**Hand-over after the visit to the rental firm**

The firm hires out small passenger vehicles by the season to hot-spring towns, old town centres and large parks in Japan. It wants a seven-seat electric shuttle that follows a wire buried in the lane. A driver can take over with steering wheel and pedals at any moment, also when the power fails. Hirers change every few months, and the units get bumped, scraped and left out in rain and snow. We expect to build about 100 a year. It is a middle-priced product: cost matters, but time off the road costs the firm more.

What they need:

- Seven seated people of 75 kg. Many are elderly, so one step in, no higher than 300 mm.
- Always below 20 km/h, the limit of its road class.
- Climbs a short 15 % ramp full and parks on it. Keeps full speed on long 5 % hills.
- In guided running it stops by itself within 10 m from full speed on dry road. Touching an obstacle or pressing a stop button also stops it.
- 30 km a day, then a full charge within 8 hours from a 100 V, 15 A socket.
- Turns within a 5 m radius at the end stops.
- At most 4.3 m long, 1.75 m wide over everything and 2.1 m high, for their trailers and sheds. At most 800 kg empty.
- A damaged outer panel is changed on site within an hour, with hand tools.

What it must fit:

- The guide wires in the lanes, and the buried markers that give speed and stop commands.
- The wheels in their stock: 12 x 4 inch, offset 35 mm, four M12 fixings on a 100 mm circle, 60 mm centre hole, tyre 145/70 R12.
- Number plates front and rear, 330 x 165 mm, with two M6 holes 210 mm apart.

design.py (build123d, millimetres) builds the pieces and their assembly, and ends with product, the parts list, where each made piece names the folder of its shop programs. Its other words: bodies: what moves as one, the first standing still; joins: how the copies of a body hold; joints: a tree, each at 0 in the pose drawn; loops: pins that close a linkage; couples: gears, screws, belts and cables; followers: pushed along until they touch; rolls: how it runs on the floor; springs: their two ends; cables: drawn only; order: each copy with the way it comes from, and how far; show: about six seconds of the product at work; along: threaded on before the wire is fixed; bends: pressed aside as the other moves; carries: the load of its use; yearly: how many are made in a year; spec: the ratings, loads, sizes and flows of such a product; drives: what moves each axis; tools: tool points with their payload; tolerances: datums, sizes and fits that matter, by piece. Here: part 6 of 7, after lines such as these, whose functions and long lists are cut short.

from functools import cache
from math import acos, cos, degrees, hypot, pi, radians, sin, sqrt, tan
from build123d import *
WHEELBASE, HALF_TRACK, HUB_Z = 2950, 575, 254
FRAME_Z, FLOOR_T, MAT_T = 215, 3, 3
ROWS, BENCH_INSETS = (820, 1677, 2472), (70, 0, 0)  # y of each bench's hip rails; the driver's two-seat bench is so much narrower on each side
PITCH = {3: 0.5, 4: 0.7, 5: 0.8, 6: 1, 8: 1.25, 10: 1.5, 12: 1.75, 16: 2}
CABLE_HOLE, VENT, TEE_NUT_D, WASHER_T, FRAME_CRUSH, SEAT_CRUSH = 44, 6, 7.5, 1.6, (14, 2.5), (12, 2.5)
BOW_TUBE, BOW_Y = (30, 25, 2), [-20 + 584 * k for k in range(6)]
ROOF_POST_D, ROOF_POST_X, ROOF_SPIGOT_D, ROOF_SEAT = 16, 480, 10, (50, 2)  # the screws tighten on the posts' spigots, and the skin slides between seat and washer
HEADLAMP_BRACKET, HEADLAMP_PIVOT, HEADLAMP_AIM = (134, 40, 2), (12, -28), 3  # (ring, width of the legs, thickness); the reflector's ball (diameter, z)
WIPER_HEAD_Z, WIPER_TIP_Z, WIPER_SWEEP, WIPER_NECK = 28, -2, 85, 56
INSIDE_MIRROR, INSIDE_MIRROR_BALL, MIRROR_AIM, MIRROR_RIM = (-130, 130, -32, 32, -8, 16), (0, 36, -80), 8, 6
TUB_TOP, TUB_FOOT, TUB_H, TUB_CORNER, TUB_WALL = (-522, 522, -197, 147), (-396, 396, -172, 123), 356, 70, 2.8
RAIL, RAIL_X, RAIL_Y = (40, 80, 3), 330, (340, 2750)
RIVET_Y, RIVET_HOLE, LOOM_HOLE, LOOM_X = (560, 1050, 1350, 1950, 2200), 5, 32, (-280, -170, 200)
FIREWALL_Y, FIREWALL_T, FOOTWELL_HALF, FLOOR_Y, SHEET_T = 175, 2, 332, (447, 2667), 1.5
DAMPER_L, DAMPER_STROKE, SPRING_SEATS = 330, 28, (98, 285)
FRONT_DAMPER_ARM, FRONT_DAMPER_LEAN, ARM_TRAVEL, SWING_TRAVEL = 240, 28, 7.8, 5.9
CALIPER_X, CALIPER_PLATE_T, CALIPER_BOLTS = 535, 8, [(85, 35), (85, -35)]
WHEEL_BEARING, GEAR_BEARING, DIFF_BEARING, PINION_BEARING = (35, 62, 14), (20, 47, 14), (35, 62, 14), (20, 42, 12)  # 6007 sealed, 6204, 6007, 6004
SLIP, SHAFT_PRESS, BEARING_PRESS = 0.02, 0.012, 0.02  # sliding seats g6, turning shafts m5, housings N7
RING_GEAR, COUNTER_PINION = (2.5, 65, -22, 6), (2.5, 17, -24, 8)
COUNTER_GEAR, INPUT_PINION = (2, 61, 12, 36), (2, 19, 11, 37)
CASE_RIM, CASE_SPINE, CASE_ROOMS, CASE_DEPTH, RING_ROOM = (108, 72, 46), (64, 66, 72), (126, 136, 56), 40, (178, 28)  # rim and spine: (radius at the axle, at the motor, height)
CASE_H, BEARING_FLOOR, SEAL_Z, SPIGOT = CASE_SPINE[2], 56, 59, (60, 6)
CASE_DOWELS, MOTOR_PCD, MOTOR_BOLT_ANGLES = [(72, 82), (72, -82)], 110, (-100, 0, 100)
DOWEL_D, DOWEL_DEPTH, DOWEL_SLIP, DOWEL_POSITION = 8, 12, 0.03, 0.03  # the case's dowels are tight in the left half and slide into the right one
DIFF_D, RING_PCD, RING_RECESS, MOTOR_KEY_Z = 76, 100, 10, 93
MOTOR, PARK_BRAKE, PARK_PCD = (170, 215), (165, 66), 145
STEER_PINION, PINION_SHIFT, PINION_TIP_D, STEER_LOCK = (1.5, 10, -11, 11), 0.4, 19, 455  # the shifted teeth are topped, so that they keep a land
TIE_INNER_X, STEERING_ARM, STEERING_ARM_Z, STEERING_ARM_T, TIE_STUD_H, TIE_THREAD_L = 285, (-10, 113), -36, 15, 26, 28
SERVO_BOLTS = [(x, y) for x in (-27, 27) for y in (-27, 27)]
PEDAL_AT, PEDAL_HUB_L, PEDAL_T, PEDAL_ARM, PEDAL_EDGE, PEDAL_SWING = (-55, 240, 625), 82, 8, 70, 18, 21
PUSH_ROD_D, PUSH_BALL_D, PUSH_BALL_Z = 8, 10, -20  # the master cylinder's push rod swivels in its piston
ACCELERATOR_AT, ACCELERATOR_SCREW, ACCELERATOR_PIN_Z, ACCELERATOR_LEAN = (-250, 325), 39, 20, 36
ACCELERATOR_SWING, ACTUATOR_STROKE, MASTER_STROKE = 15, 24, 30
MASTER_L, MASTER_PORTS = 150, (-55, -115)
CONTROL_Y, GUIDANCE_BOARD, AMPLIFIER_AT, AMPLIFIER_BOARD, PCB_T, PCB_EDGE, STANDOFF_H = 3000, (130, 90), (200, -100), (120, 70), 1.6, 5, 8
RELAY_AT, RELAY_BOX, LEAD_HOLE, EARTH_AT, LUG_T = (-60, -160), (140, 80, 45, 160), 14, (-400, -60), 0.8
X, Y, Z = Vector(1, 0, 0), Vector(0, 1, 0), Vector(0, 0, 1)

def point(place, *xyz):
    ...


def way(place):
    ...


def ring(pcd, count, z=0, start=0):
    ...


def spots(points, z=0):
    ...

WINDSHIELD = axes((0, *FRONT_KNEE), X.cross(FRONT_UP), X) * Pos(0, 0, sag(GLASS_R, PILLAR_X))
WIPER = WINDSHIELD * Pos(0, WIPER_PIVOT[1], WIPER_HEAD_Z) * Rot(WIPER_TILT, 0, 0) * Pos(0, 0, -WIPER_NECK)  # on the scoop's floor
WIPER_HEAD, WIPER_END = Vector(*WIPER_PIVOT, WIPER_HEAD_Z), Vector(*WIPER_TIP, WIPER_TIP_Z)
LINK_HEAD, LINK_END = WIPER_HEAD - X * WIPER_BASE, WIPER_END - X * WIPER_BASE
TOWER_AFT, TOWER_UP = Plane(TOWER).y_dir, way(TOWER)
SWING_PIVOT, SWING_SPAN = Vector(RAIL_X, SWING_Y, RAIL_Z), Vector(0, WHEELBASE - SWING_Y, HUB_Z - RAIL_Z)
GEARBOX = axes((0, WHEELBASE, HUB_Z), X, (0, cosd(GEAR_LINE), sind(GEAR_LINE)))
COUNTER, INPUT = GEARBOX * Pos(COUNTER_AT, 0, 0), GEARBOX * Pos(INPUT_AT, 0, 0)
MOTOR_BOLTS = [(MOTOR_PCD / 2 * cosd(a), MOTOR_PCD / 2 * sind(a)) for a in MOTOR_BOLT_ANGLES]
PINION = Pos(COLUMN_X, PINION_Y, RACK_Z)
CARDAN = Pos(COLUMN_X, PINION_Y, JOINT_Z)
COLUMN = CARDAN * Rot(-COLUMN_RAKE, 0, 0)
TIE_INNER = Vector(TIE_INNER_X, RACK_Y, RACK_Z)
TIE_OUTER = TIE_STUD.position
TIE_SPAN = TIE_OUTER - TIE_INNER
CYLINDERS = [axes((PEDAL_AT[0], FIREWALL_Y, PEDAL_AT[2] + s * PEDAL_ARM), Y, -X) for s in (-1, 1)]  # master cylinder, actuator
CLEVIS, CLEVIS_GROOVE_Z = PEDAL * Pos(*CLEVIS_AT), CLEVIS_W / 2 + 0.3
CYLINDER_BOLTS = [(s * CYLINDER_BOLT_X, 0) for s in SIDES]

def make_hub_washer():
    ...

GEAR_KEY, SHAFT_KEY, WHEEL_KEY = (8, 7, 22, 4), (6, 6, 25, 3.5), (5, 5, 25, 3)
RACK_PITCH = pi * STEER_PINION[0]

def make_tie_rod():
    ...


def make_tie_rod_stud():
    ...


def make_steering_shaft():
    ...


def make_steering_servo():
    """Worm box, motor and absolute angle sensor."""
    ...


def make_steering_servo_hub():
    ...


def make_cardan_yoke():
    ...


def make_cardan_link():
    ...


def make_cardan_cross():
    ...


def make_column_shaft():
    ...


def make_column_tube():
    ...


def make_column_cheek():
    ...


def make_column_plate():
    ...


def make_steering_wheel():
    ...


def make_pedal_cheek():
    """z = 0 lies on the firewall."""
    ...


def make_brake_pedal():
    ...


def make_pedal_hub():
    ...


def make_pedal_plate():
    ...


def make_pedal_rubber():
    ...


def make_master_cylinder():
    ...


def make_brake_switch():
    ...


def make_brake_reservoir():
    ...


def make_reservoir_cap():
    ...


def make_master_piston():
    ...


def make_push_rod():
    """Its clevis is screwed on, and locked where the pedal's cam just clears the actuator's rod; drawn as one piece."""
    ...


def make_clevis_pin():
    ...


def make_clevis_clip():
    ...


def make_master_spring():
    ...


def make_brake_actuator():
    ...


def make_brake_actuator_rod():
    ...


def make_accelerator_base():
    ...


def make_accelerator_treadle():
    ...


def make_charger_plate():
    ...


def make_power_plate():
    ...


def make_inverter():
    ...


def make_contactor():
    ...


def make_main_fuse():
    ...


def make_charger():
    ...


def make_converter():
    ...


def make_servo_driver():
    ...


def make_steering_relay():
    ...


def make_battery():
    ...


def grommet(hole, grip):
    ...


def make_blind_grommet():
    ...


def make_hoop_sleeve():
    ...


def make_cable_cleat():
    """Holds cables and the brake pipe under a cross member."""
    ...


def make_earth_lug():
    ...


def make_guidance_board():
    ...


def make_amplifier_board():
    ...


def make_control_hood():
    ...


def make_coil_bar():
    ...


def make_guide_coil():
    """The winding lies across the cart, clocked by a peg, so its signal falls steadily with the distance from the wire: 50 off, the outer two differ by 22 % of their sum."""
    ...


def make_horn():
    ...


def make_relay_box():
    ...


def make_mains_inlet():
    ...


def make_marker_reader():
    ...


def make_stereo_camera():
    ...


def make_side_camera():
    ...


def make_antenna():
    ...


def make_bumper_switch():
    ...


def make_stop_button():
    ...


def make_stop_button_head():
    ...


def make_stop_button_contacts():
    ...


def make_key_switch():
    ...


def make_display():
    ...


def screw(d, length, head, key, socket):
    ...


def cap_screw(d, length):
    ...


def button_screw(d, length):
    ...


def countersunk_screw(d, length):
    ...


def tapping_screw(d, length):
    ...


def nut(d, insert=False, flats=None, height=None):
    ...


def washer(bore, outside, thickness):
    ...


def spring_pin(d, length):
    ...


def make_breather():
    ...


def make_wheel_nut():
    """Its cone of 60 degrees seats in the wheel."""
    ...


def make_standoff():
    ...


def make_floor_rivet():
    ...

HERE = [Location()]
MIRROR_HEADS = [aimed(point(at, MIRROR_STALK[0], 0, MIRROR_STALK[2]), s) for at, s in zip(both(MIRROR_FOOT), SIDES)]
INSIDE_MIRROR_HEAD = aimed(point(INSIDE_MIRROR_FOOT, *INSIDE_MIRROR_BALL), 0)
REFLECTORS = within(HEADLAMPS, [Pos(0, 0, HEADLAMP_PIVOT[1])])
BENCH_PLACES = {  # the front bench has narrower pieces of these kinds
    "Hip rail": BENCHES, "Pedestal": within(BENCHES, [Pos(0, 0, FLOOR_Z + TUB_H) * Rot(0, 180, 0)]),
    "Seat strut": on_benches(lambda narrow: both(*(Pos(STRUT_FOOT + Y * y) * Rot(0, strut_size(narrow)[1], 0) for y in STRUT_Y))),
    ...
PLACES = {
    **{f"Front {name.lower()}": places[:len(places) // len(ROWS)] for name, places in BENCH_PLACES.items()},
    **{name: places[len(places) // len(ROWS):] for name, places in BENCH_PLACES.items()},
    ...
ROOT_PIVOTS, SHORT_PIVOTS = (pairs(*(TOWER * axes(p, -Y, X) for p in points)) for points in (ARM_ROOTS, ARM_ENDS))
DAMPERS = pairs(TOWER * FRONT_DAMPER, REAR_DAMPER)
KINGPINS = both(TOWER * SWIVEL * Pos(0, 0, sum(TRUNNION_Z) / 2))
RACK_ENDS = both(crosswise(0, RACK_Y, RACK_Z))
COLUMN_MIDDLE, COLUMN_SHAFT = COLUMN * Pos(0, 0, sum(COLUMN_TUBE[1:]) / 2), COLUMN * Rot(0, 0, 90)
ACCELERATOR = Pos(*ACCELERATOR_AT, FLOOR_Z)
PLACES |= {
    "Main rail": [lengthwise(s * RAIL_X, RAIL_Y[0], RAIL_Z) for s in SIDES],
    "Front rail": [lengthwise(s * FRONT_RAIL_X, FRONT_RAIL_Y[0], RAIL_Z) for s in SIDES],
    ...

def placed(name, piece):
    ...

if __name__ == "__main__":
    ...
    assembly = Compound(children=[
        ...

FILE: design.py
        *placed("Tie rod", make_tie_rod()),  # Tie rod
        *placed("Tie rod stud", make_tie_rod_stud()),  # Tie rod stud
        *placed("Steering shaft", make_steering_shaft()),  # Steering shaft
        *placed("Steering servo", make_steering_servo()),  # Steering servo
        *placed("Steering servo hub", make_steering_servo_hub()),  # Steering servo hub
        *placed("Cardan yoke", make_cardan_yoke()),  # Cardan yoke
        *placed("Cardan link", make_cardan_link()),  # Cardan link
        *placed("Cardan cross", make_cardan_cross()),  # Cardan cross
        *placed("Shaft pin", spring_pin(6, 30)),  # Shaft pin
        *placed("Column shaft", make_column_shaft()),  # Column shaft
        *placed("Column tube", make_column_tube()),  # Column tube
        *placed("Column cheek", make_column_cheek()),  # Column cheek
        *placed("Column plate", make_column_plate()),  # Column plate
        *placed("Column bolt", cap_screw(8, 20)),  # Column bolt
        *placed("Column lock nut", nut(8, True)),  # Column lock nut
        *placed("Steering wheel", make_steering_wheel()),  # Steering wheel
        *placed("Pedal cheek", make_pedal_cheek()),  # Pedal cheek
        *placed("Brake pedal", make_brake_pedal()),  # Brake pedal
        *placed("Pedal hub", make_pedal_hub()),  # Pedal hub
        *placed("Pedal plate", make_pedal_plate()),  # Pedal plate
        *placed("Pedal rubber", make_pedal_rubber()),  # Pedal rubber
        *placed("Master cylinder", make_master_cylinder()),  # Master cylinder
        *placed("Master piston", make_master_piston()),  # Master piston
        *placed("Master spring", make_master_spring()),  # Master spring
        *placed("Push rod", make_push_rod()),  # Push rod
        *placed("Clevis pin", make_clevis_pin()),  # Clevis pin
        *placed("Clevis clip", make_clevis_clip()),  # Clevis clip
        *placed("Brake switch", make_brake_switch()),  # Brake switch
        *placed("Brake reservoir", make_brake_reservoir()),  # Brake reservoir
        *placed("Reservoir cap", make_reservoir_cap()),  # Reservoir cap
        *placed("Reservoir screw", tapping_screw(4.8, 13)),  # Reservoir screw
        *placed("Brake actuator", make_brake_actuator()),  # Brake actuator
        *placed("Brake actuator rod", make_brake_actuator_rod()),  # Brake actuator rod
        *placed("Accelerator base", make_accelerator_base()),  # Accelerator base
        *placed("Accelerator treadle", make_accelerator_treadle()),  # Accelerator treadle
        *placed("Charger plate", make_charger_plate()),  # Charger plate
        *placed("Battery", make_battery()),  # Battery
        *placed("Power plate", make_power_plate()),  # Power plate
        *placed("Inverter", make_inverter()),  # Inverter
        *placed("Contactor", make_contactor()),  # Contactor
        *placed("Main fuse", make_main_fuse()),  # Main fuse
        *placed("Charger", make_charger()),  # Charger
        *placed("Converter", make_converter()),  # Converter
        *placed("Servo driver", make_servo_driver()),  # Servo driver
        *placed("Steering relay", make_steering_relay()),  # Steering relay
        *placed("Grommet", grommet(CABLE_HOLE, FLOOR_T + TUB_WALL)),  # Grommet
        *placed("Deck grommet", grommet(CABLE_HOLE, SHEET_T)),  # Deck grommet
        *placed("Lead grommet", grommet(LEAD_HOLE, FIREWALL_T)),  # Lead grommet
        *placed("Blind grommet", make_blind_grommet()),  # Blind grommet

        *placed("Loom sleeve", grommet(LOOM_HOLE, RAIL[0])),  # Loom sleeve
        *placed("Cable cleat", make_cable_cleat()),  # Cable cleat
        *placed("Cleat screw", tapping_screw(4.8, 45)),  # Cleat screw
        *placed("Earth lug", make_earth_lug()),  # Earth lug
        *placed("Earth screw", cap_screw(5, 10)),  # Earth screw
        *placed("Earth nut", nut(5, True)),  # Earth nut
        *placed("Guidance board", make_guidance_board()),  # Guidance board
        *placed("Amplifier board", make_amplifier_board()),  # Amplifier board
        *placed("Control hood", make_control_hood()),  # Control hood
        *placed("Coil bar", make_coil_bar()),  # Coil bar
        *placed("Guide coil", make_guide_coil()),  # Guide coil
        *placed("Horn", make_horn()),  # Horn
        *placed("Marker reader", make_marker_reader()),  # Marker reader
        *placed("Stereo camera", make_stereo_camera()),  # Stereo camera
        *placed("Antenna", make_antenna()),  # Antenna
        *placed("Bumper switch", make_bumper_switch()),  # Bumper switch
        *placed("Hoop sleeve", make_hoop_sleeve()),  # Hoop sleeve
        *placed("Side camera", make_side_camera()),  # Side camera
        *placed("Stop button", make_stop_button()),  # Stop button
        *placed("Stop button head", make_stop_button_head()),  # Stop button head
        *placed("Stop button contacts", make_stop_button_contacts()),  # Stop button contacts
        *placed("Key switch", make_key_switch()),  # Key switch
        *placed("Display", make_display()),  # Display
        *placed("Mains inlet", make_mains_inlet()),  # Mains inlet
        *placed("Relay box", make_relay_box()),  # Relay box
        *placed("Relay screw", tapping_screw(4.8, 13)),  # Relay screw
        *placed("Pivot bolt", cap_screw(10, 70)),  # Pivot bolt
        *placed("Root bolt", cap_screw(10, 180)),  # Root bolt
        *placed("Pedal bolt", cap_screw(10, 110)),  # Pedal bolt
        *placed("Pivot nut", nut(10, True)),  # Pivot nut
        *placed("Hub washer", make_hub_washer()),  # Hub washer
        *placed("Hub nut", nut(16, True)),  # Hub nut
        *placed("Wheel stud", cap_screw(12, 35)),  # Wheel stud
        *placed("Wheel nut", make_wheel_nut()),  # Wheel nut
        *placed("Caliper bolt", cap_screw(10, 25)),  # Caliper bolt
        *placed("Ring gear bolt", cap_screw(8, 30)),  # Ring gear bolt
        *placed("Case bolt", cap_screw(8, 60)),  # Case bolt
        *placed("Motor bolt", cap_screw(8, 160)),  # Motor bolt
        *placed("Flange bolt", cap_screw(10, 30)),  # Flange bolt
        *placed("Sealing ring", washer(10.2, 14, 1)),  # Sealing ring
        *placed("Oil plug", cap_screw(10, 16)),  # Oil plug
        *placed("Breather", make_breather()),  # Breather
        *placed("Brake bolt", cap_screw(8, 80)),  # Brake bolt
        *placed("Housing bolt", cap_screw(8, 100)),  # Housing bolt
        *placed("Support bolt", cap_screw(8, 80)),  # Support bolt
        *placed("Servo screw", cap_screw(6, 16)),  # Servo screw
        *placed("Coil bar screw", cap_screw(6, 20)),  # Coil bar screw
        *placed("Panel washer", washer(6.4, 18, WASHER_T)),  # Panel washer
        *placed("Roof washer", washer(6.4, ROOF_SEAT[0], WASHER_T)),  # Roof washer
        *placed("Column washer", washer(13, 24, 2.5)),  # Column washer
        *placed("Column nut", nut(12, True)),  # Column nut
        *placed("Cylinder bolt", cap_screw(8, 16)),  # Cylinder bolt
        *placed("Foot bolt", cap_screw(8, 65)),  # Foot bolt
        *placed("Sill bolt", button_screw(8, 60)),  # Sill bolt
        *placed("Tub bolt", cap_screw(8, 30)),  # Tub bolt
        *placed("Floor nut", nut(8, True)),  # Floor nut
        *placed("Floor rivet", make_floor_rivet()),  # Floor rivet
        *placed("Accelerator screw", cap_screw(5, 16)),  # Accelerator screw
        *placed("Accelerator nut", nut(5, True)),  # Accelerator nut
        *placed("Unit screw", cap_screw(5, 12)),  # Unit screw
        *placed("Seat screw", button_screw(6, 40)),  # Seat screw
        *placed("Back screw", button_screw(6, 16)),  # Back screw
        *placed("Roof screw", button_screw(6, 16)),  # Roof screw
        *placed("Bumper screw", button_screw(6, 12)),  # Bumper screw
        *placed("Wing screw", tapping_screw(4.8, 13)),  # Wing screw
        *placed("Hip washer", washer(5.3, 10, 1)),  # Hip washer
        *placed("Hip screw", button_screw(5, 10)),  # Hip screw
        *placed("Cover screw", tapping_screw(4.8, 13)),  # Cover screw
        *placed("Track screw", tapping_screw(4.8, 13)),  # Track screw
        *placed("Fitting screw", tapping_screw(4.8, 19)),  # Fitting screw
        *placed("Screen screw", tapping_screw(4.8, 13)),  # Screen screw
        *placed("Headlamp screw", tapping_screw(3.5, 16)),  # Headlamp screw
        *placed("Nose screw", countersunk_screw(4, 8)),  # Nose screw
        *placed("Stud washer", washer(8.4, 16, WASHER_T)),  # Stud washer
        *placed("Stud nut", nut(8, True)),  # Stud nut
        *placed("Wiper nut", nut(16, height=8)),  # Wiper nut
        *placed("Switch nut", nut(22, flats=27, height=6)),  # Switch nut
        *placed("Standoff", make_standoff()),  # Standoff
        *placed("Board screw", screw(3, 6, [(5.6, 0), (5.6, 1.1), (3.2, 2.4), (0, 2.4)], 2, 1.4)),  # Board screw
    ])


# ======================================================================== Product
def each(*names):
    return [f"{name}-{k + 1}" for name in names for k in range(len(PLACES[name]))]


def some(name, *numbers):
    return [f"{name}-{k}" for k in numbers]


def nth(k, *names, of=1):
    """The k-th copy of each piece, or its k-th set of so many."""
    return [f"{name}-{(k - 1) * of + n + 1}" for name in names for n in range(of)]


def all_rows(name):
    """The copies of a bench piece, with the front bench's own."""
    return each(f"Front {name.lower()}", name)


def in_row(row, name):
    count = len(BENCH_PLACES[name]) // len(ROWS)
    return all_rows(name)[(row - 1) * count:row * count]


def xyz(v):
    return [round(c, 5) for c in Vector(v)]


def thread(male, d, places, start, end, pitch=None):
    pitch = pitch or PITCH[d]
    return [{"male": male, "d": d, "pitch": pitch, "from": xyz(point(at, 0, 0, start)), "to": xyz(point(at, 0, 0, end))} for at in places]


def made(material, finish, *names):
    return {name: {"folder": name.lower().replace(" ", "_"), "material": material, "finish": finish} for name in names}


def bought(what, material, finish, grams):
    return {name: {"bought": what, "material": material, "finish": finish, "grams": g} for name, g in grams.items()}


S235, S355, DC01, ALLOY, CASE_STEEL, FREE_CUTTING = "mild steel S235", "structural steel S355", "steel DC01", "alloy steel 42CrMo4", "case-hardening steel 16MnCr5", "free-cutting steel 11SMnPb30"
# The alloy bar is bought quenched and tempered. Screws go into tapped metal with thread locker. The transaxle holds gear oil up to its level plug.
YELLOW, BLACK, GREY, ZINC, STEEL, ALUMINIUM = "#f2c21a paint", "black paint", "#55595d paint", "zinc steel", "steel", "aluminium"
GLOSS, CHARCOAL, PLASTIC, RUBBER, BUSH = "#15171a plastic", "#3a3f44 plastic", "black plastic", "black rubber", "filled pa6 with solid lubricant"

PIECES = {
    **made(S235, YELLOW, "Front hoop", "Rear pillar", "Pillar cap", "Left front wing tube", "Right front wing tube", "Left rear wing tube", "Right rear wing tube", "Front gusset", "Rear gusset"),
    **made(S355, BLACK, "Main rail", "Front rail", "Front cross member", "Main cross member", "Cross member", "Outrigger", "Sill", "Rear post", "Rear rail", "Tail beam", "Pivot boss", "Pivot tube",
           "Pivot stay", "Damper lug", "Front tower plate", "Rear tower plate", "Tower top", "Rack shelf", "Wishbone leg", "Wishbone web", "Swing plate", "Swing gusset", "Swing spacer", "Axle tube", "Axle flange", "Rear caliper plate",
           "Knuckle", "Steering arm", "Front caliper plate", "Brake pedal", "Pedal hub", "Firewall",
           "Switch hanger", "Switch shelf", "Switch bar"),
    **made(S235, BLACK, "Roof rail", "Front bow", "Roof bow", "Rear bow", "Roof post", "Roof seat", "Roof stringer", "Stringer post", "Camera bracket", "Headlamp bracket",
           "Panel tab", "Nose bracket", "Bumper stay", "Plate carrier", "Coil carrier", "Wiper plate", "Lamp carrier",
           "Frame crush tube", "Footwell floor", "Column tube", "Column cheek", "Column plate", "Pedal cheek", "Pedal plate"),
    **made(DC01, BLACK, "Windshield frame", "Wheel house", "Wheel house side", "Deck", "Rear bulkhead", "Trunk wall", "Trunk tray"),
    **made(S355, GREY, "Hip rail", "Seat strut", "Seat foot", "Seat block", "Seat side", "Seat beam", "Seat crush tube", "Back stay", "Rail socket", "Front hip rail", "Front seat strut", "Front seat beam"),
    **made("ASA", GLOSS, "Roof", "Nose panel"),
    **made("ASA", CHARCOAL, "Left front wing", "Right front wing", "Left rear wing", "Right rear wing", "Left hip panel", "Right hip panel", "Bumper", "Tail panel", "Dash", "Trunk lid", "Control hood",
           "Front pedestal", "Pedestal"),
    **made("foam", "#4a4f55 plastic", "Bumper pad"), **made("foam", "#d8d0b0 plastic", "Seat cushion", "Back cushion", "Front seat cushion", "Front back cushion"),
    **made("fabric", "#85878a plastic", "Seat cover", "Back cover", "Front seat cover", "Front back cover"),
    **made("plywood", GREY, "Seat board", "Back board", "Front seat board", "Front back board"),
    **made("aluminium 5052-H32", "white paint", "Number plate"), **made("aluminium 5052-H32", ALUMINIUM, "Charger plate", "Power plate"),
    **made("aluminium 6063-T6", CHARCOAL.replace("plastic", "paint"), "Sill trim", "Curtain track"),
    **made("aluminium 6061-T6", ALUMINIUM, "Floor", "Left gear case", "Right gear case", "Pinion housing", "Rack support", "Rack tube"),
    **made("PET", "clear", "Rear screen"),
    **made("fabric", "black fabric", "Screen hem", "Screen strap"),
    **made("rubber EPDM", RUBBER, "Floor mat", "Footwell mat", "Pedal rubber"),
    **made(FREE_CUTTING, ZINC, "Short sleeve", "Long sleeve", "Pedal sleeve", "Eye spacer"), **made(FREE_CUTTING, STEEL, "Hub spacer", "Gear spacer"),
    **made("steel C45", ZINC, "Trunnion", "Front hub", "Rear hub", "Steering shaft", "Column shaft"), **made(S355, ZINC, "Pinion cover", "Hub washer"), **made(S235, ZINC, "Curtain hook"),
    **made(ALLOY, STEEL, "Kingpin", "Stub axle", "Half shaft", "Rack"), **made("cast iron", "cast iron", "Brake disc"),
    **made(CASE_STEEL, STEEL, "Ring gear", "Counter gear", "Countershaft", "Input shaft", "Steering pinion"),
    **made("acetal (POM)", PLASTIC, "Rack bush", "Rack guide", "Coil bar", "Cable cleat"),
    **made("spring steel", BLACK, "Road spring"), **made("spring steel", STEEL, "Guide spring"),
    **made("FR4", "green plastic", "Guidance board", "Amplifier board"),

    **bought("laminated safety glass windshield 5 mm, bowed", "glass", "clear", {"Windshield": 14400}), **bought("adhesive glazing tape 20 x 2", "rubber", RUBBER, {"Glazing bead": 190}),
    **bought("side curtain of clear PVC with canvas head and gliders, gathered", "fabric", "black fabric", {"Curtain head": 1100}),
    **bought("side curtain of clear PVC with canvas head and gliders, gathered", "fabric", "#a9b0b8 plastic", {"Curtain": 1400}),
    **bought("hook-and-loop strap 22 x 650", "fabric", "black fabric", {"Curtain tie": 12}), **bought("hook-and-loop strap 30 x 200", "fabric", "black fabric", {"Rail strap": 5}),
    **bought("wing mirror on a stalk with a sprung friction ball joint", "ABS", PLASTIC, {"Mirror stalk": 170, "Mirror head": 210}),
    **bought("inside mirror 260 mm on a stalk with a sprung friction ball joint", "ABS", PLASTIC, {"Inside mirror stalk": 110, "Inside mirror": 130}),
    **bought("mirror glass 2 mm", "glass", "chrome", {"Mirror glass": 75}), **bought("mirror glass 2 mm, 248 x 52", "glass", "chrome", {"Inside mirror glass": 62}),
    **bought("round LED headlamp 12 V 25 W, 136 mm, reflector on a ball with two self-locking aiming screws", "PC", "chrome", {"Headlamp": 260, "Headlamp reflector": 160}),
    **bought("round LED headlamp 12 V 25 W, 136 mm, reflector on a ball with two self-locking aiming screws", "PC", "clear", {"Headlamp lens": 40}),
    **bought("LED position and turn lamp 12 V 3 W, 58 mm, smoked", "PC", "#4c5054 plastic", {"Outer lamp": 80}),
    **bought("LED side turn lamp 12 V 1 W, 44 mm", "PC", "#d9641c plastic", {"Side lamp": 35}), **bought("LED stop, tail and turn lamp 12 V 5 W, 110 mm", "PC", "#a51616 plastic", {"Tail lamp": 200}),
    **bought("pantograph wiper set with oscillating worm gear motor 12 V 50 W, 650 mm blade", "steel", BLACK,
             {"Wiper motor": 1600, "Wiper spindle": 85, "Wiper arm": 380, "Wiper link": 240, "Wiper idler": 65, "Wiper cap": 3, "Wiper blade": 260}),
    **bought("pantograph wiper set with oscillating worm gear motor 12 V 50 W, 650 mm blade", "rubber", RUBBER, {"Wiper rubber": 12}),
    **bought("tyre 145/70 R12 69S", "rubber", RUBBER, {"Tyre": 4900}), **bought("steel wheel 12 x 4.00B, 4 x 100, offset 35", "steel", "#54585d paint", {"Wheel": 5200}),
    **bought("push-on hub cap 175 mm", "PP", "#2b2e31 plastic", {"Hub cap": 85}),
    **bought("hydraulic disc brake caliper, 34 mm piston, with pads", "aluminium", ALUMINIUM, {"Caliper": 900}),
    **bought("coil-over damper 330 mm, 56 mm stroke, with bump stop and bushed eyes", "steel", BLACK, {"Damper body": 950, "Damper rod": 750}),
    **bought("coil-over spring collar M45 x 1.5", "aluminium", ALUMINIUM, {"Spring collar": 50}),
    **bought("bevel differential gearbox, 1000 N m, case-hardened, cross pin 15, splined side gears", "steel", STEEL, {"Differential case": 2550, "Side gear": 220}),
    **bought("AC induction motor 48 V 5 kW, 20 N m rated, 60 N m peak, with encoder", "aluminium", ALUMINIUM, {"Motor stator": 16000}),
    **bought("AC induction motor 48 V 5 kW, 20 N m rated, 60 N m peak, with encoder", "steel", STEEL, {"Motor rotor": 9000, "Motor encoder": 40}),
    **bought("spring-applied electromagnetic brake 48 V 50 W, 60 N m", "steel", ZINC, {"Parking brake": 6500, "Parking brake disc": 900}),
    **bought("DC worm gear steering motor 48 V 250 W, 20:1, back-drivable, hollow shaft 20, with absolute angle sensor", "aluminium", ALUMINIUM, {"Steering servo": 4200}),
    **bought("DC worm gear steering motor 48 V 250 W, 20:1, back-drivable, hollow shaft 20, with absolute angle sensor", "steel", STEEL, {"Steering servo hub": 550}),
    **bought("double universal joint, bores 20 with keyways", "steel", STEEL, {"Cardan yoke": 200, "Cardan link": 140, "Cardan cross": 50}),
    **bought("tie rod with inner and outer ball joints, M12 and M10", "steel", BLACK, {"Tie rod socket": 140, "Tie rod": 280, "Tie rod stud": 75}),
    **bought("steering rack bellows", "rubber", RUBBER, {"Rack bellows": 40}), **bought("steering wheel 350 mm, keyed steel boss 16", "PP", PLASTIC, {"Steering wheel": 1300}),
    **bought("tandem brake master cylinder 19 mm for a remote reservoir", "aluminium", ALUMINIUM, {"Master cylinder": 650, "Master piston": 20}),
    **bought("tandem brake master cylinder 19 mm for a remote reservoir", "spring steel", STEEL, {"Master spring": 24}),
    **bought("tandem brake master cylinder 19 mm for a remote reservoir", "steel", ZINC, {"Push rod": 70}),
    **bought("clevis pin 8 x 17, grooved for a DIN 6799 clip", "steel", ZINC, {"Clevis pin": 9.4}),
    **bought("remote brake fluid reservoir, two chambers, with level switch and vented cap", "PP", "#e6e2d3 plastic", {"Brake reservoir": 190}),
    **bought("remote brake fluid reservoir, two chambers, with level switch and vented cap", "PP", PLASTIC, {"Reservoir cap": 15}),
    **bought("hydraulic stop lamp switch M10 x 1, closes at 3 bar", "steel", ZINC, {"Brake switch": 40}),
    **bought("ball screw linear actuator 12 V 100 W, 1500 N, 24 mm stroke, with CAN driver", "aluminium", ALUMINIUM, {"Brake actuator": 1900}),
    **bought("ball screw linear actuator 12 V 100 W, 1500 N, 24 mm stroke, with CAN driver", "steel", STEEL, {"Brake actuator rod": 180}),
    **bought("accelerator pedal with Hall sensor 5 V and return spring", "PA6-GF30", PLASTIC, {"Accelerator base": 150, "Accelerator treadle": 160}),
    **bought("LiFePO4 battery 51.2 V 115 Ah with protection board (BMS), fuse, thermistors and a key-switched output contactor", "steel", BLACK, {"Battery": 62000}),
    **bought("AC motor controller 48 V 350 A with contactor and brake outputs", "aluminium", ALUMINIUM, {"Inverter": 2900}),
    **bought("sealed DC power relay 60 V 50 A, normally open, coil 12 V 0.25 A", "PA6-GF30", PLASTIC, {"Steering relay": 160}),
    **bought("main contactor 48 V 200 A, coil 12 V 0.5 A", "PA6-GF30", PLASTIC, {"Contactor": 600}), **bought("ANL fuse 200 A 80 V in holder", "PA6-GF30", PLASTIC, {"Main fuse": 200}),
    **bought("sealed battery charger 100-240 V to 58.4 V 20 A, with input fuse", "aluminium", ALUMINIUM, {"Charger": 4300}),
    **bought("DC-DC converter 48 V to 12 V 30 A, fused", "aluminium", ALUMINIUM, {"Converter": 900}), **bought("DC servo driver 48 V 20 A, CAN", "aluminium", ALUMINIUM, {"Servo driver": 600}),
    **bought("relay and fuse box 12 V 30 A, 10 outputs, CAN", "PA6-GF30", PLASTIC, {"Relay box": 420}), **bought("capped mains inlet 250 V 16 A, M22, with earth", "PA6", PLASTIC, {"Mains inlet": 45}),
    **bought("open grommet 44 x 40", "rubber", RUBBER, {"Grommet": 6}), **bought("open grommet 44 x 40 for 1.5 sheet", "rubber", RUBBER, {"Deck grommet": 4}),
    **bought("open grommet 14 x 10", "rubber", RUBBER, {"Lead grommet": 1}), **bought("blind grommet 14", "rubber", RUBBER, {"Blind grommet": 1}), **bought("sleeve grommet 32 x 28 x 40", "rubber", RUBBER, {"Loom sleeve": 11}),
    **bought("sleeve grommet 8 x 5 x 50", "rubber", RUBBER, {"Hoop sleeve": 2}), **bought("side camera 12 V 2 W, M8 stud", "PC", "#4c5054 plastic", {"Side camera": 60}),
    **bought("potted guide-wire pick-up coil 10 mH on a level ferrite rod, M8 stud and peg", "PA6", PLASTIC, {"Guide coil": 70}), **bought("disc horn 12 V 3 A", "steel", BLACK, {"Horn": 220}),
    **bought("RFID and magnet marker reader 12 V 3 W, CAN", "PC", PLASTIC, {"Marker reader": 1100}), **bought("stereo camera with obstacle detection 12 V 6 W, CAN", "PC", PLASTIC, {"Stereo camera": 250}),
    **bought("GNSS and LTE antenna with receiver 12 V 2 W, CAN", "PC", PLASTIC, {"Antenna": 90}), **bought("safety edge switch 400 mm, normally closed", "rubber", RUBBER, {"Bumper switch": 35}),
    **bought("safety bumper of skinned foam 50 x 104 with normally closed switch, formed to a U of 1340 x 155", "foam", RUBBER, {"Padded switch": 1500}),
    **bought("emergency stop mushroom button M22, latching, 2 NC contacts 60 V 2 A", "PA6", PLASTIC, {"Stop button": 20, "Stop button contacts": 30}),
    **bought("emergency stop mushroom button M22, latching, 2 NC contacts 60 V 2 A", "PA6", "red plastic", {"Stop button head": 20}),
    **bought("key switch 22 mm, two poles, 60 V 5 A", "PA6", PLASTIC, {"Key switch": 60}), **bought("touch display 12 V 3 W, CAN, M8 stud", "PC", PLASTIC, {"Display": 200}),

    **bought("flanged plain bush 16 x 18 x 17, flange 24, plastic", BUSH, PLASTIC, {"Pivot bush": 1.6}),
    **bought("flanged plain bush 20 x 23 x 21.5, flange 30, plastic", BUSH, PLASTIC, {"Swivel bush": 3.8}),
    **bought("flanged plain bush 12 x 14 x 12, flange 20, plastic", BUSH, PLASTIC, {"Pinion bush": 0.9}),
    **bought("ball bearing 6007 C3, 35 x 62 x 14", "steel", STEEL, {"Differential bearing inner": 55, "Differential bearing outer": 100}),
    **bought("sealed ball bearing 6007-2RS C3, 35 x 62 x 14", "steel", STEEL, {"Wheel bearing inner": 55, "Wheel bearing outer": 105}),
    **bought("taper roller bearing 32006, 30 x 55 x 17", "bearing steel 100Cr6", STEEL, {"Inner hub bearing cone": 114, "Inner hub bearing cup": 56}),
    **bought("taper roller bearing 32005, 25 x 47 x 15", "bearing steel 100Cr6", STEEL, {"Outer hub bearing cone": 74, "Outer hub bearing cup": 36}),
    **bought("rotary shaft seal 40 x 62 x 7, type A, nbr", "rubber", RUBBER, {"Hub seal": 25}), **bought("pressed steel hub grease cap 47", "steel", ZINC, {"Grease cap": 45}),
    **bought("bonded rubber suspension bush 10 x 25 x 52/58, steel shell and sleeve", "steel", BLACK, {"Swing bush": 55, "Swing bush sleeve": 55}),
    **bought("rotary shaft seal 25 x 40 x 7, type A, nbr", "rubber", RUBBER, {"Axle seal": 11.8}), **bought("rotary shaft seal 20 x 35 x 7, type A, nbr", "rubber", RUBBER, {"Input seal": 10}),
    **{name: {"bought": "parallel key DIN6885 A {} x {} x {}, steel C45".format(*key), "material": "steel", "finish": STEEL, "grams": g}
       for name, key, g in (("Gear key", GEAR_KEY, 8.9), ("Shaft key", SHAFT_KEY, 6.7), ("Wheel key", WHEEL_KEY, 4.7))},
    **bought("bore circlip DIN 472 62 x 2, groove 65 x 2.15", "spring steel", "blackened steel", {"Circlip": 12}),
    **bought("spring pin ISO 8752 8 x 40", "spring steel", "blackened steel", {"Kingpin cotter": 8.9}),
    **bought("spring pin ISO 8752 6 x 30", "spring steel", "blackened steel", {"Shaft pin": 3.9}),
    **bought("blind rivet 4.8 x 12, aluminium, as set", "aluminium", ALUMINIUM, {"Floor rivet": 0.6}),
    **bought("large washer ISO 7093 6.4 x 18 x 1.6", "steel", "blackened steel", {"Panel washer": 2.8}),
    **bought("washer 6.4 x 50 with a bonded EPDM face, as squeezed by a quarter", "steel", "blackened steel", {"Roof washer": 17}),
    **bought("flat sealing ring DIN 7603 10 x 14 x 1, copper, for M10", "copper, annealed", "copper", {"Sealing ring": 0.64}), **bought("capped breather M10", "brass", "brass", {"Breather": 22}),
    **bought("wheel nut M12, cone 60", "steel", ZINC, {"Wheel nut": 21}), **bought("three-way brake pipe union M10 x 1, with lug", "brass", "brass", {"Brake tee": 60}),
    **bought("crimp ring terminal M5, 2.5 mm2", "copper, tinned", "tin", {"Earth lug": 1}),
    **bought("pronged tee nut M6 x 12", "steel", ZINC, {"Tee nut": 4}), **bought("panel nut M22 x 1.5", "PA6", PLASTIC, {"Switch nut": 2}),
    **bought("self-clinching standoff M3 x 8", "steel", ZINC, {"Standoff": 0.5}), **bought("ribbed insert for box tube 80 x 40 x 2", "LDPE", PLASTIC, {"Tube plug": 17}),
    **{f"{name} bearing {part}": {"bought": f"BEARING {number}"} for name, number in (("Gear", 6204), ("Pinion", 6004)) for part in ("inner", "outer")},  # all have clearance C3 for their tight seats; the 6004 is sealed
    **{name: {"bought": size} for name, size in {
        "Pivot bolt": "ISO4762 M10x70", "Root bolt": "ISO4762 M10x180", "Pedal bolt": "ISO4762 M10x110", "Pivot nut": "ISO7040 M10", "Hub nut": "ISO7040 M16",
        "Wheel stud": "ISO4762 M12x35", "Caliper bolt": "ISO4762 M10x25", "Ring gear bolt": "ISO4762 M8x30", "Case bolt": "ISO4762 M8x60", "Motor bolt": "ISO4762 M8x160",
        "Swing bolt": "ISO4762 M10x90", "Swing nut": "ISO7040 M10", "Swing shim": "ISO7089 M10",
        "Flange bolt": "ISO4762 M10x30", "Oil plug": "ISO4762 M10x16", "Brake bolt": "ISO4762 M8x80", "Housing bolt": "ISO4762 M8x100", "Support bolt": "ISO4762 M8x80", "Servo screw": "ISO4762 M6x16",
        "Coil bar screw": "ISO4762 M6x20", "Column washer": "ISO7089 M12", "Column nut": "ISO7040 M12", "Cylinder bolt": "ISO4762 M8x16", "Foot bolt": "ISO4762 M8x65", "Sill bolt": "ISO7380 M8x60",
        "Tub bolt": "ISO4762 M8x30", "Floor nut": "ISO7040 M8", "Accelerator screw": "ISO4762 M5x16", "Accelerator nut": "ISO7040 M5", "Column bolt": "ISO4762 M8x20", "Column lock nut": "ISO7040 M8",
        "Hip screw": "ISO7380 M5x10", "Hip washer": "ISO7089 M5", "Tee screw": "ISO4762 M6x12", "Cleat screw": "TAPPING 4.8x45", "Earth screw": "ISO4762 M5x10", "Earth nut": "ISO7040 M5",
        "Unit screw": "ISO4762 M5x12", "Seat screw": "ISO7380 M6x40", "Back screw": "ISO7380 M6x16", "Roof screw": "ISO7380 M6x16",
        "Bumper screw": "ISO7380 M6x12", "Wing screw": "TAPPING 4.8x13", "Cover screw": "TAPPING 4.8x13", "Track screw": "TAPPING 4.8x13", "Screen screw": "TAPPING 4.8x13", "Fitting screw": "TAPPING 4.8x19",
        "Relay screw": "TAPPING 4.8x13", "Reservoir screw": "TAPPING 4.8x13", "Nose screw": "ISO10642 M4x8", "Headlamp screw": "TAPPING 3.5x16", "Stud nut": "ISO7040 M8", "Stud washer": "ISO7089 M8", "Wiper nut": "ISO4035 M16",
        "Guide screw": "ISO4026 M16x10", "Bush screw": "ISO4026 M6x12", "Dowel": "ISO2338 8x20", "Board screw": "ISO7045 M3x6", "Clevis clip": "DIN6799 6"}.items()},
}
THREADS = {
    **dict.fromkeys(("Outer lamp", "Side lamp", "Tail lamp", "Wiper idler", "Display", "Side camera"), thread(True, 8, HERE, 0, -18)),
    "Breather": thread(True, 10, HERE, 0, -14), "Wheel nut": thread(False, 12, HERE, -3, 12),
    "Guide coil": thread(True, 8, HERE, 0, -20), "Horn": thread(True, 8, HERE, 0, -16),
    **dict.fromkeys(("Stop button", "Key switch", "Mains inlet"), thread(True, 22, HERE, 0, -16, 1.5)),
    "Switch nut": thread(False, 22, HERE, 0, 6, 1.5), "Spring collar": thread(False, 45, HERE, 0, 10, 1.5), "Damper rod": thread(True, 45, HERE, SPRING_SEATS[1] - 8, SPRING_SEATS[1] + 10, 1.5),
    "Wiper motor": thread(True, 16, HERE, -6, 14), "Tee nut": thread(False, 6, HERE, 1.3, -10.7), "Standoff": thread(False, 3, HERE, STANDOFF_H, 0),
    "Caliper": thread(False, 10, spots(CALIPER_BOLTS), 0, 20), "Differential case": thread(False, 8, ring(RING_PCD, 6, RING_GEAR[2], 30), 0, -12),
    "Motor stator": thread(False, 8, spots(MOTOR_BOLTS), 0, 20) + thread(False, 8, ring(PARK_PCD, 3, MOTOR[1]), 0, -18),
    "Steering servo": thread(False, 6, spots(SERVO_BOLTS), 0, 13), "Tie rod socket": thread(True, 12, HERE, 0, -16), "Tie rod stud": thread(True, 10, HERE, -TIE_STUD_H, -TIE_STUD_H - TIE_THREAD_L),
    "Brake actuator": thread(False, 8, spots(CYLINDER_BOLTS), 0, -12), "Brake switch": thread(True, 10, HERE, 0, -9, 1),
    "Master cylinder": thread(False, 8, spots(CYLINDER_BOLTS), 0, -12) + thread(False, 10, HERE, -MASTER_L, 11 - MASTER_L, 1),
}
for name, threads in THREADS.items():
    PIECES[name]["threads"] = threads
PIECES["Circlip"]["flexible"] = PIECES["Floor rivet"]["set"] = True

# ---- Close sizes: in each half of the case the dowel holes are reamed in the set-up that cuts the joint face and bores the bearing seats
CASE_DATUMS = [[5 - CASE_RIM[0], 20, 0], [(DIFF_BEARING[1] - BEARING_PRESS) / 2, 0, BEARING_FLOOR - DIFF_BEARING[2] / 2]]  # joint face, seat of the differential's bearing
TOLERANCES = {name: {"datums": CASE_DATUMS, "features": [{"at": [x, y, DOWEL_DEPTH / 2], "size": "H7", "position": DOWEL_POSITION} for x, y in CASE_DOWELS]}
              for name in ("Left gear case", "Right gear case")}

# ---- What moves as one
HANDS = ((1, "left", 1), (2, "right", -1))  # copy number, name, side
WHEEL_PARTS = ("Brake disc", "Wheel", "Tyre", "Hub cap")
BODIES = {"frame": each("Main rail")}
for k, hand, _ in HANDS:
    for n, level in ((k, "lower"), (k + 2, "upper")):
        BODIES[f"{hand} {level} wishbone"] = nth(n, "Wishbone leg", "Wishbone web", "Long sleeve", "Short sleeve", "Root bolt", "Pivot bolt", "Pivot nut") + nth(n + 4, "Wishbone leg", "Long sleeve") + nth(n + 10, "Pivot nut")
    BODIES[f"{hand} lower wishbone"] += nth(k + 4, "Pivot bolt", "Pivot nut")
    BODIES |= {
        f"{hand} upright": nth(k, "Kingpin") + [c for n in (k, k + 2) for c in nth(n, "Trunnion", "Kingpin cotter") + nth(n, "Pivot bush", of=2)],
        f"{hand} knuckle": nth(k, "Knuckle", "Stub axle", "Steering arm", "Front caliper plate", "Caliper", "Inner hub bearing cone", "Outer hub bearing cone", "Hub spacer", "Hub washer", "Hub nut", "Tie rod stud")
        + nth(k, "Swivel bush", "Caliper bolt", of=2) + nth(k + 14, "Pivot nut"),
        f"{hand} front wheel": nth(k, "Front hub", "Inner hub bearing cup", "Outer hub bearing cup", "Hub seal", "Grease cap", *WHEEL_PARTS) + nth(k, "Wheel stud", "Wheel nut", of=4),
        f"{hand} tie rod": nth(k, "Tie rod"), f"{hand} mirror": nth(k, "Mirror head", "Mirror glass"), f"{hand} headlamp": nth(k, "Headlamp reflector"),
        f"{hand} front damper": nth(k, "Damper body"), f"{hand} front damper rod": nth(k, "Damper rod", "Spring collar"),
        f"{hand} rear damper": nth(k + 2, "Damper body"), f"{hand} rear damper rod": nth(k + 2, "Damper rod", "Spring collar"),
        f"{hand} rear wheel": nth(k, "Half shaft", "Side gear", "Rear hub", "Wheel bearing inner") + nth(k + 2, *WHEEL_PARTS, "Hub washer", "Hub nut") + nth(k + 2, "Wheel stud", "Wheel nut", of=4),
    }
BODIES |= {
    "rear axle": each("Left gear case", "Right gear case", "Dowel", "Case bolt", "Sealing ring", "Oil plug", "Breather", "Gear bearing outer", "Differential bearing outer", "Axle seal", "Input seal", "Axle tube", "Axle flange", "Flange bolt",
                      "Swing plate", "Swing gusset", "Swing spacer", "Rear caliper plate", "Circlip", "Motor stator", "Motor encoder", "Motor bolt", "Parking brake", "Brake bolt",
                      "Wheel bearing outer", "Swing bush sleeve", "Swing shim", "Eye spacer", "Swing bolt", "Swing nut")
    + nth(2, "Brake tee", "Tee screw") + some("Caliper", 3, 4) + some("Caliper bolt", 5, 6, 7, 8),
    "differential": each("Differential case", "Ring gear", "Ring gear bolt", "Differential bearing inner"),
    "countershaft": each("Countershaft", "Counter gear", "Gear key", "Gear spacer") + some("Gear bearing inner", 1, 2),
    "rotor": each("Input shaft", "Motor rotor", "Parking brake disc") + some("Gear bearing inner", 3, 4) + some("Shaft key", 1),
    "steering shaft": each("Steering pinion", "Steering shaft", "Steering servo hub", "Pinion bearing inner", "Cardan link") + some("Shaft key", 2, 3) + nth(1, "Cardan yoke", "Cardan cross", of=3) + some("Shaft pin", 1, 2),
    "cardan cross": some("Cardan cross", 4),
    "column": each("Column shaft", "Steering wheel", "Wheel key", "Column washer", "Column nut") + some("Cardan yoke", 4) + some("Shaft pin", 3),
    "rack": each("Rack", "Tie rod socket"),
    "pedal": each("Brake pedal", "Pedal hub", "Pedal plate", "Pedal rubber") + some("Pivot bush", 17, 18),
    "push rod": each("Push rod", "Clevis pin", "Clevis clip"),
    "master piston": each("Master piston"), "actuator rod": each("Brake actuator rod"), "treadle": each("Accelerator treadle"), "inside mirror": each("Inside mirror", "Inside mirror glass"),
    "wiper arm": each("Wiper spindle", "Wiper arm"), "wiper link": each("Wiper link"), "wiper blade": each("Wiper blade", "Wiper rubber"),
}


# ---- Joins
def joined(kind, a, b):
    """Each copy of a to the copy of b in the same place of its list, which is repeated as needed."""
    a, b = (each(c) if isinstance(c, str) else c for c in (a, b))
    return [[c, b[k % len(b)], kind] for k, c in enumerate(a)]


def times(n, *names):
    return [c for c in each(*names) for _ in range(n)]


TOWER_PLATES = each("Front tower plate", "Rear tower plate")
FRONT_WING_TUBES, REAR_WING_TUBES = (each(f"Left {end} wing tube", f"Right {end} wing tube") for end in ("front", "rear"))
WELDS = [
    ("Front cross member", "Main rail"), ("Front cross member", "Front rail"), ("Main rail", "Main cross member"), ("Front rail", "Main cross member"), (times(2, "Cross member"), "Main rail"),
    ("Outrigger", "Main rail"), ("Outrigger", "Sill"), ("Rear post", "Main rail"), ("Rear post", "Rear rail"), ("Rear rail", "Tail beam"), ("Damper lug", "Rear rail"), ("Pivot boss", "Main rail"),
    (times(2, "Front rail"), TOWER_PLATES), (times(2, "Pivot tube"), TOWER_PLATES), (TOWER_PLATES, "Tower top"), ("Tower top", "Firewall"), ("Front rail", "Rack shelf"),
    ("Pivot stay", "Front rail"), ("Pivot stay", some("Pivot tube", 1, 2)),
    ("Nose bracket", "Front rail"), ("Nose bracket", "Front tower plate"), ("Lamp carrier", "Nose bracket"), ("Lamp carrier", "Deck"), ("Headlamp bracket", "Lamp carrier"),
    *(("Nose bracket", name) for name in ("Front hoop", "Bumper stay", "Plate carrier", "Coil carrier", "Wiper plate", "Deck")),
    *(("Switch hanger", name) for name in ("Front hoop", "Bumper stay", "Switch shelf", "Switch bar")), ("Switch shelf", "Switch bar"),
    ("Front rail", "Firewall"), ("Footwell floor", "Firewall"), ("Front rail", "Footwell floor"), ("Main rail", "Footwell floor"), ("Wheel house side", "Footwell floor"), ("Wheel house side", "Firewall"),
    ("Wheel house", "Wheel house side"), ("Wheel house", FRONT_WING_TUBES), ("Deck", "Firewall"), (FRONT_WING_TUBES, "Deck"), ("Pedal cheek", "Firewall"), ("Column cheek", "Column plate"), ("Column cheek", "Column tube"),
    (FRONT_WING_TUBES + REAR_WING_TUBES, "Sill"), (FRONT_WING_TUBES, "Front hoop"), (REAR_WING_TUBES, "Rear pillar"), ("Pillar cap", "Rear pillar"), ("Windshield frame", "Front hoop"),
    ("Front gusset", "Front hoop"), ("Rear gusset", "Rear pillar"), (each("Front gusset", "Rear gusset"), "Roof rail"), (times(2, "Roof bow"), "Roof rail"),
    ("Front gusset", "Front bow"), ("Rear gusset", "Rear bow"), (each("Roof post", "Stringer post"), each("Front bow", "Roof bow", "Rear bow")),
    ("Roof seat", "Roof post"), ("Stringer post", times(len(BOW_Y), "Roof stringer")), ("Camera bracket", "Front bow"),
    ("Panel tab", times(3, "Left rear wing tube", "Right rear wing tube")), ("Rear post", "Rear bulkhead"), ("Trunk tray", "Rear bulkhead"), ("Rear rail", "Trunk tray"), (REAR_WING_TUBES, "Trunk tray"), ("Trunk wall", "Trunk tray"),
    ("Wishbone leg", "Wishbone web"), ("Steering arm", "Knuckle"), ("Front caliper plate", "Knuckle"),
    (each("Axle flange", "Swing plate", "Swing gusset", "Rear caliper plate"), "Axle tube"), ("Swing gusset", "Swing plate"), ("Swing plate", "Swing spacer"), (each("Pedal hub", "Pedal plate"), "Brake pedal"),
    (all_rows("Seat strut"), times(2, "Seat foot")), (all_rows("Seat strut")[::2], "Rail socket"), (all_rows("Seat strut")[1::2], "Seat block"), (each("Seat side", "Rail socket"), "Seat block"),
    (each("Rail socket", "Back stay"), times(2, "Front hip rail", "Hip rail")),
    ("Frame crush tube", times(2, "Outrigger")[12:] + times(3, "Sill")), ("Seat crush tube", [c for row in (1, 2, 3) for c in in_row(row, "Seat beam") * 2]),
    (times(2, "Front seat beam", "Seat beam"), [c for row in (1, 2, 3) for c in nth(row, "Seat side", of=2) * 2]),
]
PRESSED = [  # bought bushes, seals, dowels and spring pins are oversize as sold, and are drawn as fitted
    ("Pivot bush", times(2, "Trunnion", "Pivot tube", "Pedal hub")), ("Swivel bush", times(2, "Knuckle", "Column tube")), ("Kingpin cotter", "Trunnion"), ("Kingpin cotter", "Kingpin"),
    ("Stub axle", "Knuckle"), (each("Inner hub bearing cup", "Outer hub bearing cup", "Hub seal", "Grease cap"), "Front hub"), ("Swing bush", "Pivot boss"),
    ("Wheel bearing outer", "Axle tube"), (each("Gear bearing outer", "Differential bearing outer", "Axle seal", "Input seal"), each("Left gear case", "Right gear case")),
    ("Gear bearing inner", times(2, "Countershaft", "Input shaft")), ("Differential bearing inner", "Differential case"), ("Wheel bearing inner", "Half shaft"),
    ("Dowel", times(4, "Left gear case") + times(2, "Right gear case")),
    (each("Pinion bearing outer", "Pinion bush"), "Pinion housing"), ("Pinion bearing inner", "Steering pinion"), ("Rack bush", each("Rack support", "Pinion housing")),
    ("Shaft pin", some("Cardan yoke", 1, 2, 4)),
    ("Tyre", "Wheel"),  # air pressure seats the beads
    ("Hub cap", "Wheel"), ("Tube plug", times(2, "Seat block")),  # held by their own clips and ribs
    ("Tee nut", times(4, "Front seat board", "Seat board", "Front back board", "Back board")), ("Standoff", times(4, "Trunk tray", "Deck")),  # prongs bite the wood, and the sheet is clinched into an undercut
    ("Rack bellows", "Rack bush"),  # stretched on by 3 %, as the other end is on the tie rod's socket; its clips are left out
]
GLUED = [
    ("Windshield", "Glazing bead"), ("Glazing bead", "Windshield frame"), ("Bumper pad", "Front hoop"), ("Bumper switch", "Front hoop"), ("Padded switch", "Switch bar"), ("Headlamp lens", "Headlamp"),
    *((all_rows(f"{pad} cushion"), all_rows(f"{pad} {layer}")) for pad in ("Seat", "Back") for layer in ("board", "cover")),  # the covers are also stapled round the board
    ("Floor mat", "Floor"), ("Footwell mat", "Footwell floor"), ("Pedal rubber", "Pedal plate"), ("Mirror glass", "Mirror head"), ("Inside mirror glass", "Inside mirror"),
]
SEWN = [("Screen hem", "Rear screen")]
TIED = [("Curtain tie", "Rear pillar"), ("Curtain tie", "Curtain head"), ("Rail strap", times(2, "Hip rail"))]  # closed by hook and loop
JOINS = [j for kind, pairs_ in (("weld", WELDS), ("press", PRESSED), ("glue", GLUED), ("sew", SEWN), ("tie", TIED)) for a, b in pairs_ for j in joined(kind, a, b)]


# ---- Joints
def joint(name, kind, on, moves, at, axis, limits=None, **more):
    return {"name": name, "type": kind, "on": on, "moves": moves, "at": xyz(at), "axis": xyz(axis), **({"range": list(limits)} if limits else {}), **more}


def loop(a, b, at, axis=None):
    return {"between": [a, b], "at": xyz(at), **({"type": "ball"} if axis is None else {"axis": xyz(axis)})}


def aim(name, at, swing, unit):
    """A ball joint that is set by hand and keeps its setting."""
    return joint(name, "ball", "frame", name, at.position, way(at), holds_by=unit) | {"range": dict.fromkeys(("tilt", "lean", "turn"), [-swing, swing])}


WIPER_AXIS = way(WIPER)

JOINTS = [
    joint("rear suspension", "hinge", "frame", "rear axle", SWING_PIVOT, X, (-SWING_TRAVEL, SWING_TRAVEL)),
    joint("differential", "hinge", "rear axle", "differential", GEARBOX.position, X),
    joint("countershaft", "hinge", "rear axle", "countershaft", COUNTER.position, X),
    joint("rotor", "hinge", "rear axle", "rotor", INPUT.position, X),
    joint("steering", "hinge", "frame", "steering shaft", PINION.position, Z, (-STEER_LOCK, STEER_LOCK)),
    joint("rack", "slide", "frame", "rack", RACK_ENDS[0].position, X),
    joint("cardan", "hinge", "steering shaft", "cardan cross", CARDAN.position, X),
    joint("steering wheel", "hinge", "frame", "column", COLUMN_MIDDLE.position, way(COLUMN)),
    joint("brake actuator", "slide", "frame", "actuator rod", CYLINDERS[1].position, Y, (0, ACTUATOR_STROKE)),
    joint("brake pedal", "hinge", "frame", "pedal", PEDAL_AT, -X, (0, PEDAL_SWING)),
    joint("push rod", "hinge", "pedal", "push rod", CLEVIS.position, X),
    joint("master piston", "slide", "frame", "master piston", CYLINDERS[0].position, -Y, (0, MASTER_STROKE)),
    joint("accelerator", "hinge", "frame", "treadle", point(ACCELERATOR, 0, 0, ACCELERATOR_PIN_Z), X, (0, ACCELERATOR_SWING),
          holds_by=each("Accelerator base", "Accelerator treadle")),  # it keeps no setting: the unit's own spring returns it
    joint("wiper", "hinge", "frame", "wiper arm", point(WINDSHIELD, *WIPER_HEAD), WIPER_AXIS, (0, WIPER_SWEEP)),
    joint("wiper blade", "hinge", "wiper arm", "wiper blade", point(WINDSHIELD, *WIPER_END), WIPER_AXIS),
    joint("wiper link", "hinge", "frame", "wiper link", point(WINDSHIELD, *LINK_HEAD), WIPER_AXIS),
    aim("inside mirror", INSIDE_MIRROR_HEAD, MIRROR_AIM, each("Inside mirror stalk", "Inside mirror")),
]
LOOPS = [loop("cardan cross", "column", point(COLUMN, 0, 16, 0), Plane(COLUMN).y_dir), loop("wiper link", "wiper blade", point(WINDSHIELD, *LINK_END), WIPER_AXIS),
         loop("push rod", "master piston", point(CYLINDERS[0], 0, 0, PUSH_BALL_Z))]
SPRINGS = [{"copy": "Master spring-1", "from": ["frame", xyz(point(CYLINDERS[0], 0, 0, -135))], "to": ["master piston", xyz(point(CYLINDERS[0], 0, 0, -34))]}]
for k, hand, side in HANDS:
    here = lambda p: Vector(side * p.X, p.Y, p.Z)
    JOINTS += [
        joint(f"{hand} front suspension", "hinge", "frame", f"{hand} lower wishbone", ROOT_PIVOTS[k - 1].position, -TOWER_AFT * side, (-ARM_TRAVEL, ARM_TRAVEL)),
        joint(f"{hand} upper wishbone", "hinge", "frame", f"{hand} upper wishbone", ROOT_PIVOTS[k + 1].position, -TOWER_AFT * side),
        joint(f"{hand} trunnion", "hinge", f"{hand} lower wishbone", f"{hand} upright", SHORT_PIVOTS[k - 1].position, TOWER_AFT * side),
        joint(f"{hand} kingpin", "hinge", f"{hand} upright", f"{hand} knuckle", KINGPINS[k - 1].position, way(KINGPINS[k - 1])),
        joint(f"{hand} front wheel", "hinge", f"{hand} knuckle", f"{hand} front wheel", (side * HALF_TRACK, 0, HUB_Z), X),
        joint(f"{hand} rear wheel", "hinge", "rear axle", f"{hand} rear wheel", (side * HALF_TRACK, WHEELBASE, HUB_Z), X),
        joint(f"{hand} tie rod", "ball", "rack", f"{hand} tie rod", here(TIE_INNER), here(TIE_SPAN).normalized()),
        aim(f"{hand} mirror", MIRROR_HEADS[k - 1], MIRROR_AIM, nth(k, "Mirror stalk", "Mirror head")),
        aim(f"{hand} headlamp", REFLECTORS[k - 1], HEADLAMP_AIM, nth(k, "Headlamp", "Headlamp reflector")),
    ]
    LOOPS += [loop(f"{hand} upper wishbone", f"{hand} upright", SHORT_PIVOTS[k + 1].position, TOWER_AFT), loop(f"{hand} tie rod", f"{hand} knuckle", here(TIE_OUTER))]
    for n, end, carrier in ((k, "front", f"{hand} lower wishbone"), (k + 2, "rear", "rear axle")):
        at, body = DAMPERS[n - 1], f"{hand} {end} damper"
        JOINTS += [joint(f"{body} eye", "hinge", carrier, body, at.position, Plane(at).x_dir), joint(body, "slide", body, f"{body} rod", point(at, 0, 0, 200), way(at))]
        LOOPS.append(loop(f"{body} rod", "frame", point(at, 0, 0, DAMPER_L), Plane(at).x_dir))
        SPRINGS.append({"copy": f"Road spring-{n}", "from": [body, xyz(point(at, 0, 0, SPRING_SEATS[0]))], "to": [f"{body} rod", xyz(point(at, 0, 0, SPRING_SEATS[1]))]})

FINAL_RATIO, FIRST_RATIO = RING_GEAR[1] / COUNTER_PINION[1], COUNTER_GEAR[1] / INPUT_PINION[1]
COUPLES = [
    {"follows": "differential", "drive": "left rear wheel", "ratio": 1, "between": ["Differential case-1", "Side gear-1"], "unit": True},
    {"follows": "right rear wheel", "drive": "differential", "ratio": 1, "between": ["Side gear-2", "Differential case-1"], "unit": True},
    {"follows": "countershaft", "drive": "differential", "ratio": -FINAL_RATIO, "between": ["Countershaft-1", "Ring gear-1"]},
    {"follows": "rotor", "drive": "countershaft", "ratio": -FIRST_RATIO, "between": ["Input shaft-1", "Counter gear-1"]},
    {"follows": "rack", "drive": "steering", "ratio": -RACK_PITCH * STEER_PINION[1] / 360, "between": ["Rack-1", "Steering pinion-1"]},
]


# ---- Order of assembly
def listed(copies):
    return each(copies) if isinstance(copies, str) else copies


def put(copies, towards=Z, travel=60):
    return {"put": listed(copies), "from": xyz(towards), "travel": travel}


def led(copies, *moves):
    """Brought in by several straight moves, listed from its place outward."""
    return {"put": listed(copies), "path": [xyz(m) for m in moves]}


def place_of(copy):
    name, k = copy.rsplit("-", 1)
    return PLACES[name][int(k) - 1]


def fitted(copies, travel=40):
    """Steps that bring each copy along its own axis, from below it if travel is negative."""
    ways = {}
    for copy in listed(copies):
        ways.setdefault(tuple(xyz(way(place_of(copy)) * (1 if travel > 0 else -1))), []).append(copy)
    return [put(together, towards, abs(travel)) for towards, together in ways.items()]


def singly(copies, travel=40):
    return [step for copy in listed(copies) for step in fitted([copy], travel)]


def group(name, first, *steps):
    return {"group": name, "steps": [{"put": listed(first)}, *steps]}


def bearing(kind, k):
    return nth(k, f"{kind} bearing inner", f"{kind} bearing outer")


def cardan(k):
    return nth(k, "Cardan link") + nth(k, "Cardan yoke", "Cardan cross", of=2)


def pivot_bolts(*numbers, kind="Pivot"):
    return singly(some(f"{kind} bolt", *numbers), 75 if kind == "Pivot" else 95) + singly(some(f"{kind} nut", *numbers), 20)


ORDER = [  # the welded frame and cage
    {"put": each("Main rail")}, put(each("Main cross member", "Cross member", "Front cross member"), Z, 100), put("Front rail", Z, 100), put("Outrigger"), put("Sill"), put("Frame crush tube"), *fitted("Pivot boss", 50),
    put("Rear post"), put("Rear rail"), put("Tail beam", Y), put("Damper lug", -Z), put("Rear bulkhead", -Y), put("Trunk tray", Z, 250), put("Trunk wall", Y),
    put(TOWER_PLATES, Z, 100), put("Pivot stay", -Z, 100), put("Pivot tube", -TOWER_AFT, 300), put("Rack shelf"), put("Tower top"), put("Firewall"), put("Footwell floor"), put("Wheel house side"), put("Pedal cheek", Y),
    put("Nose bracket", -Y), put(each("Bumper stay", "Plate carrier"), -Y), *(led(nth(k, "Switch hanger"), Y * 60, X * side * 600) for k, _, side in HANDS), put("Switch shelf", -Z), put("Switch bar", -Y), put("Coil carrier", -Z), put("Wiper plate", WIPER_AXIS),
    put("Lamp carrier", Z, 200), put("Headlamp bracket", -Y), put("Deck"), put("Wheel house"), put(FRONT_WING_TUBES + REAR_WING_TUBES), put("Front hoop", -Y, 200), put("Rear pillar", Y), put("Pillar cap", Y),
    *(put([c], Plane(place_of(c)).x_dir) for c in each("Panel tab")), *fitted("Windshield frame", 200), *fitted(each("Front gusset", "Rear gusset"), 250),
    put("Roof rail"), put(each("Front bow", "Roof bow", "Rear bow")), put(each("Roof post", "Stringer post")), *fitted("Roof seat"), put("Roof stringer"), put("Camera bracket", -Z),
    # after coating
    *singly(each("Deck grommet", "Loom sleeve", "Hoop sleeve"), 50), *singly(each("Lead grommet", "Blind grommet"), 10),
    # coil-overs and transaxle
    *(group(f"coil-over {n}", nth(n, "Damper body", "Damper rod"), *fitted(nth(n, "Road spring"), 260), *fitted(nth(n, "Spring collar"), 70)) for n in range(1, 5)),
    group("input", "Input shaft", put(bearing("Gear", 3), X, 80)),
    group("counter", "Countershaft", put(bearing("Gear", 2), -X), *fitted("Gear key"), put("Counter gear", X), put("Gear spacer", X), put(bearing("Gear", 1), X)),
    group("differential", each("Differential case", "Side gear"), put("Ring gear", X, 90), *fitted("Ring gear bolt", 90), put(bearing("Differential", 1), X), put(bearing("Differential", 2), -X)),
]
# The differential goes in 10 off its axis, so that the ring gear passes the countershaft's bearing, then across into mesh and down into its seat.
AXLE_STEPS = [put(["@input"], -X, 150), put(["@counter"], -X, 150), led(["@differential"], -X * 18, Plane(GEARBOX).x_dir * -10, -X * 130), put(bearing("Gear", 4), -X), put(some("Dowel", 1, 2), -X), put("Right gear case", -X, 100),
              *fitted(some("Dowel", 3, 4, 5, 6)), *fitted("Sealing ring"), *fitted(each("Case bolt", "Oil plug", "Breather"), 80), *fitted(each("Axle seal", "Input seal"), 70), *fitted(some("Shaft key", 1)),
              put(each("Motor stator", "Motor rotor", "Motor encoder"), X), *fitted("Motor bolt", 170), put(each("Parking brake", "Parking brake disc"), X), *fitted("Brake bolt", 90)]
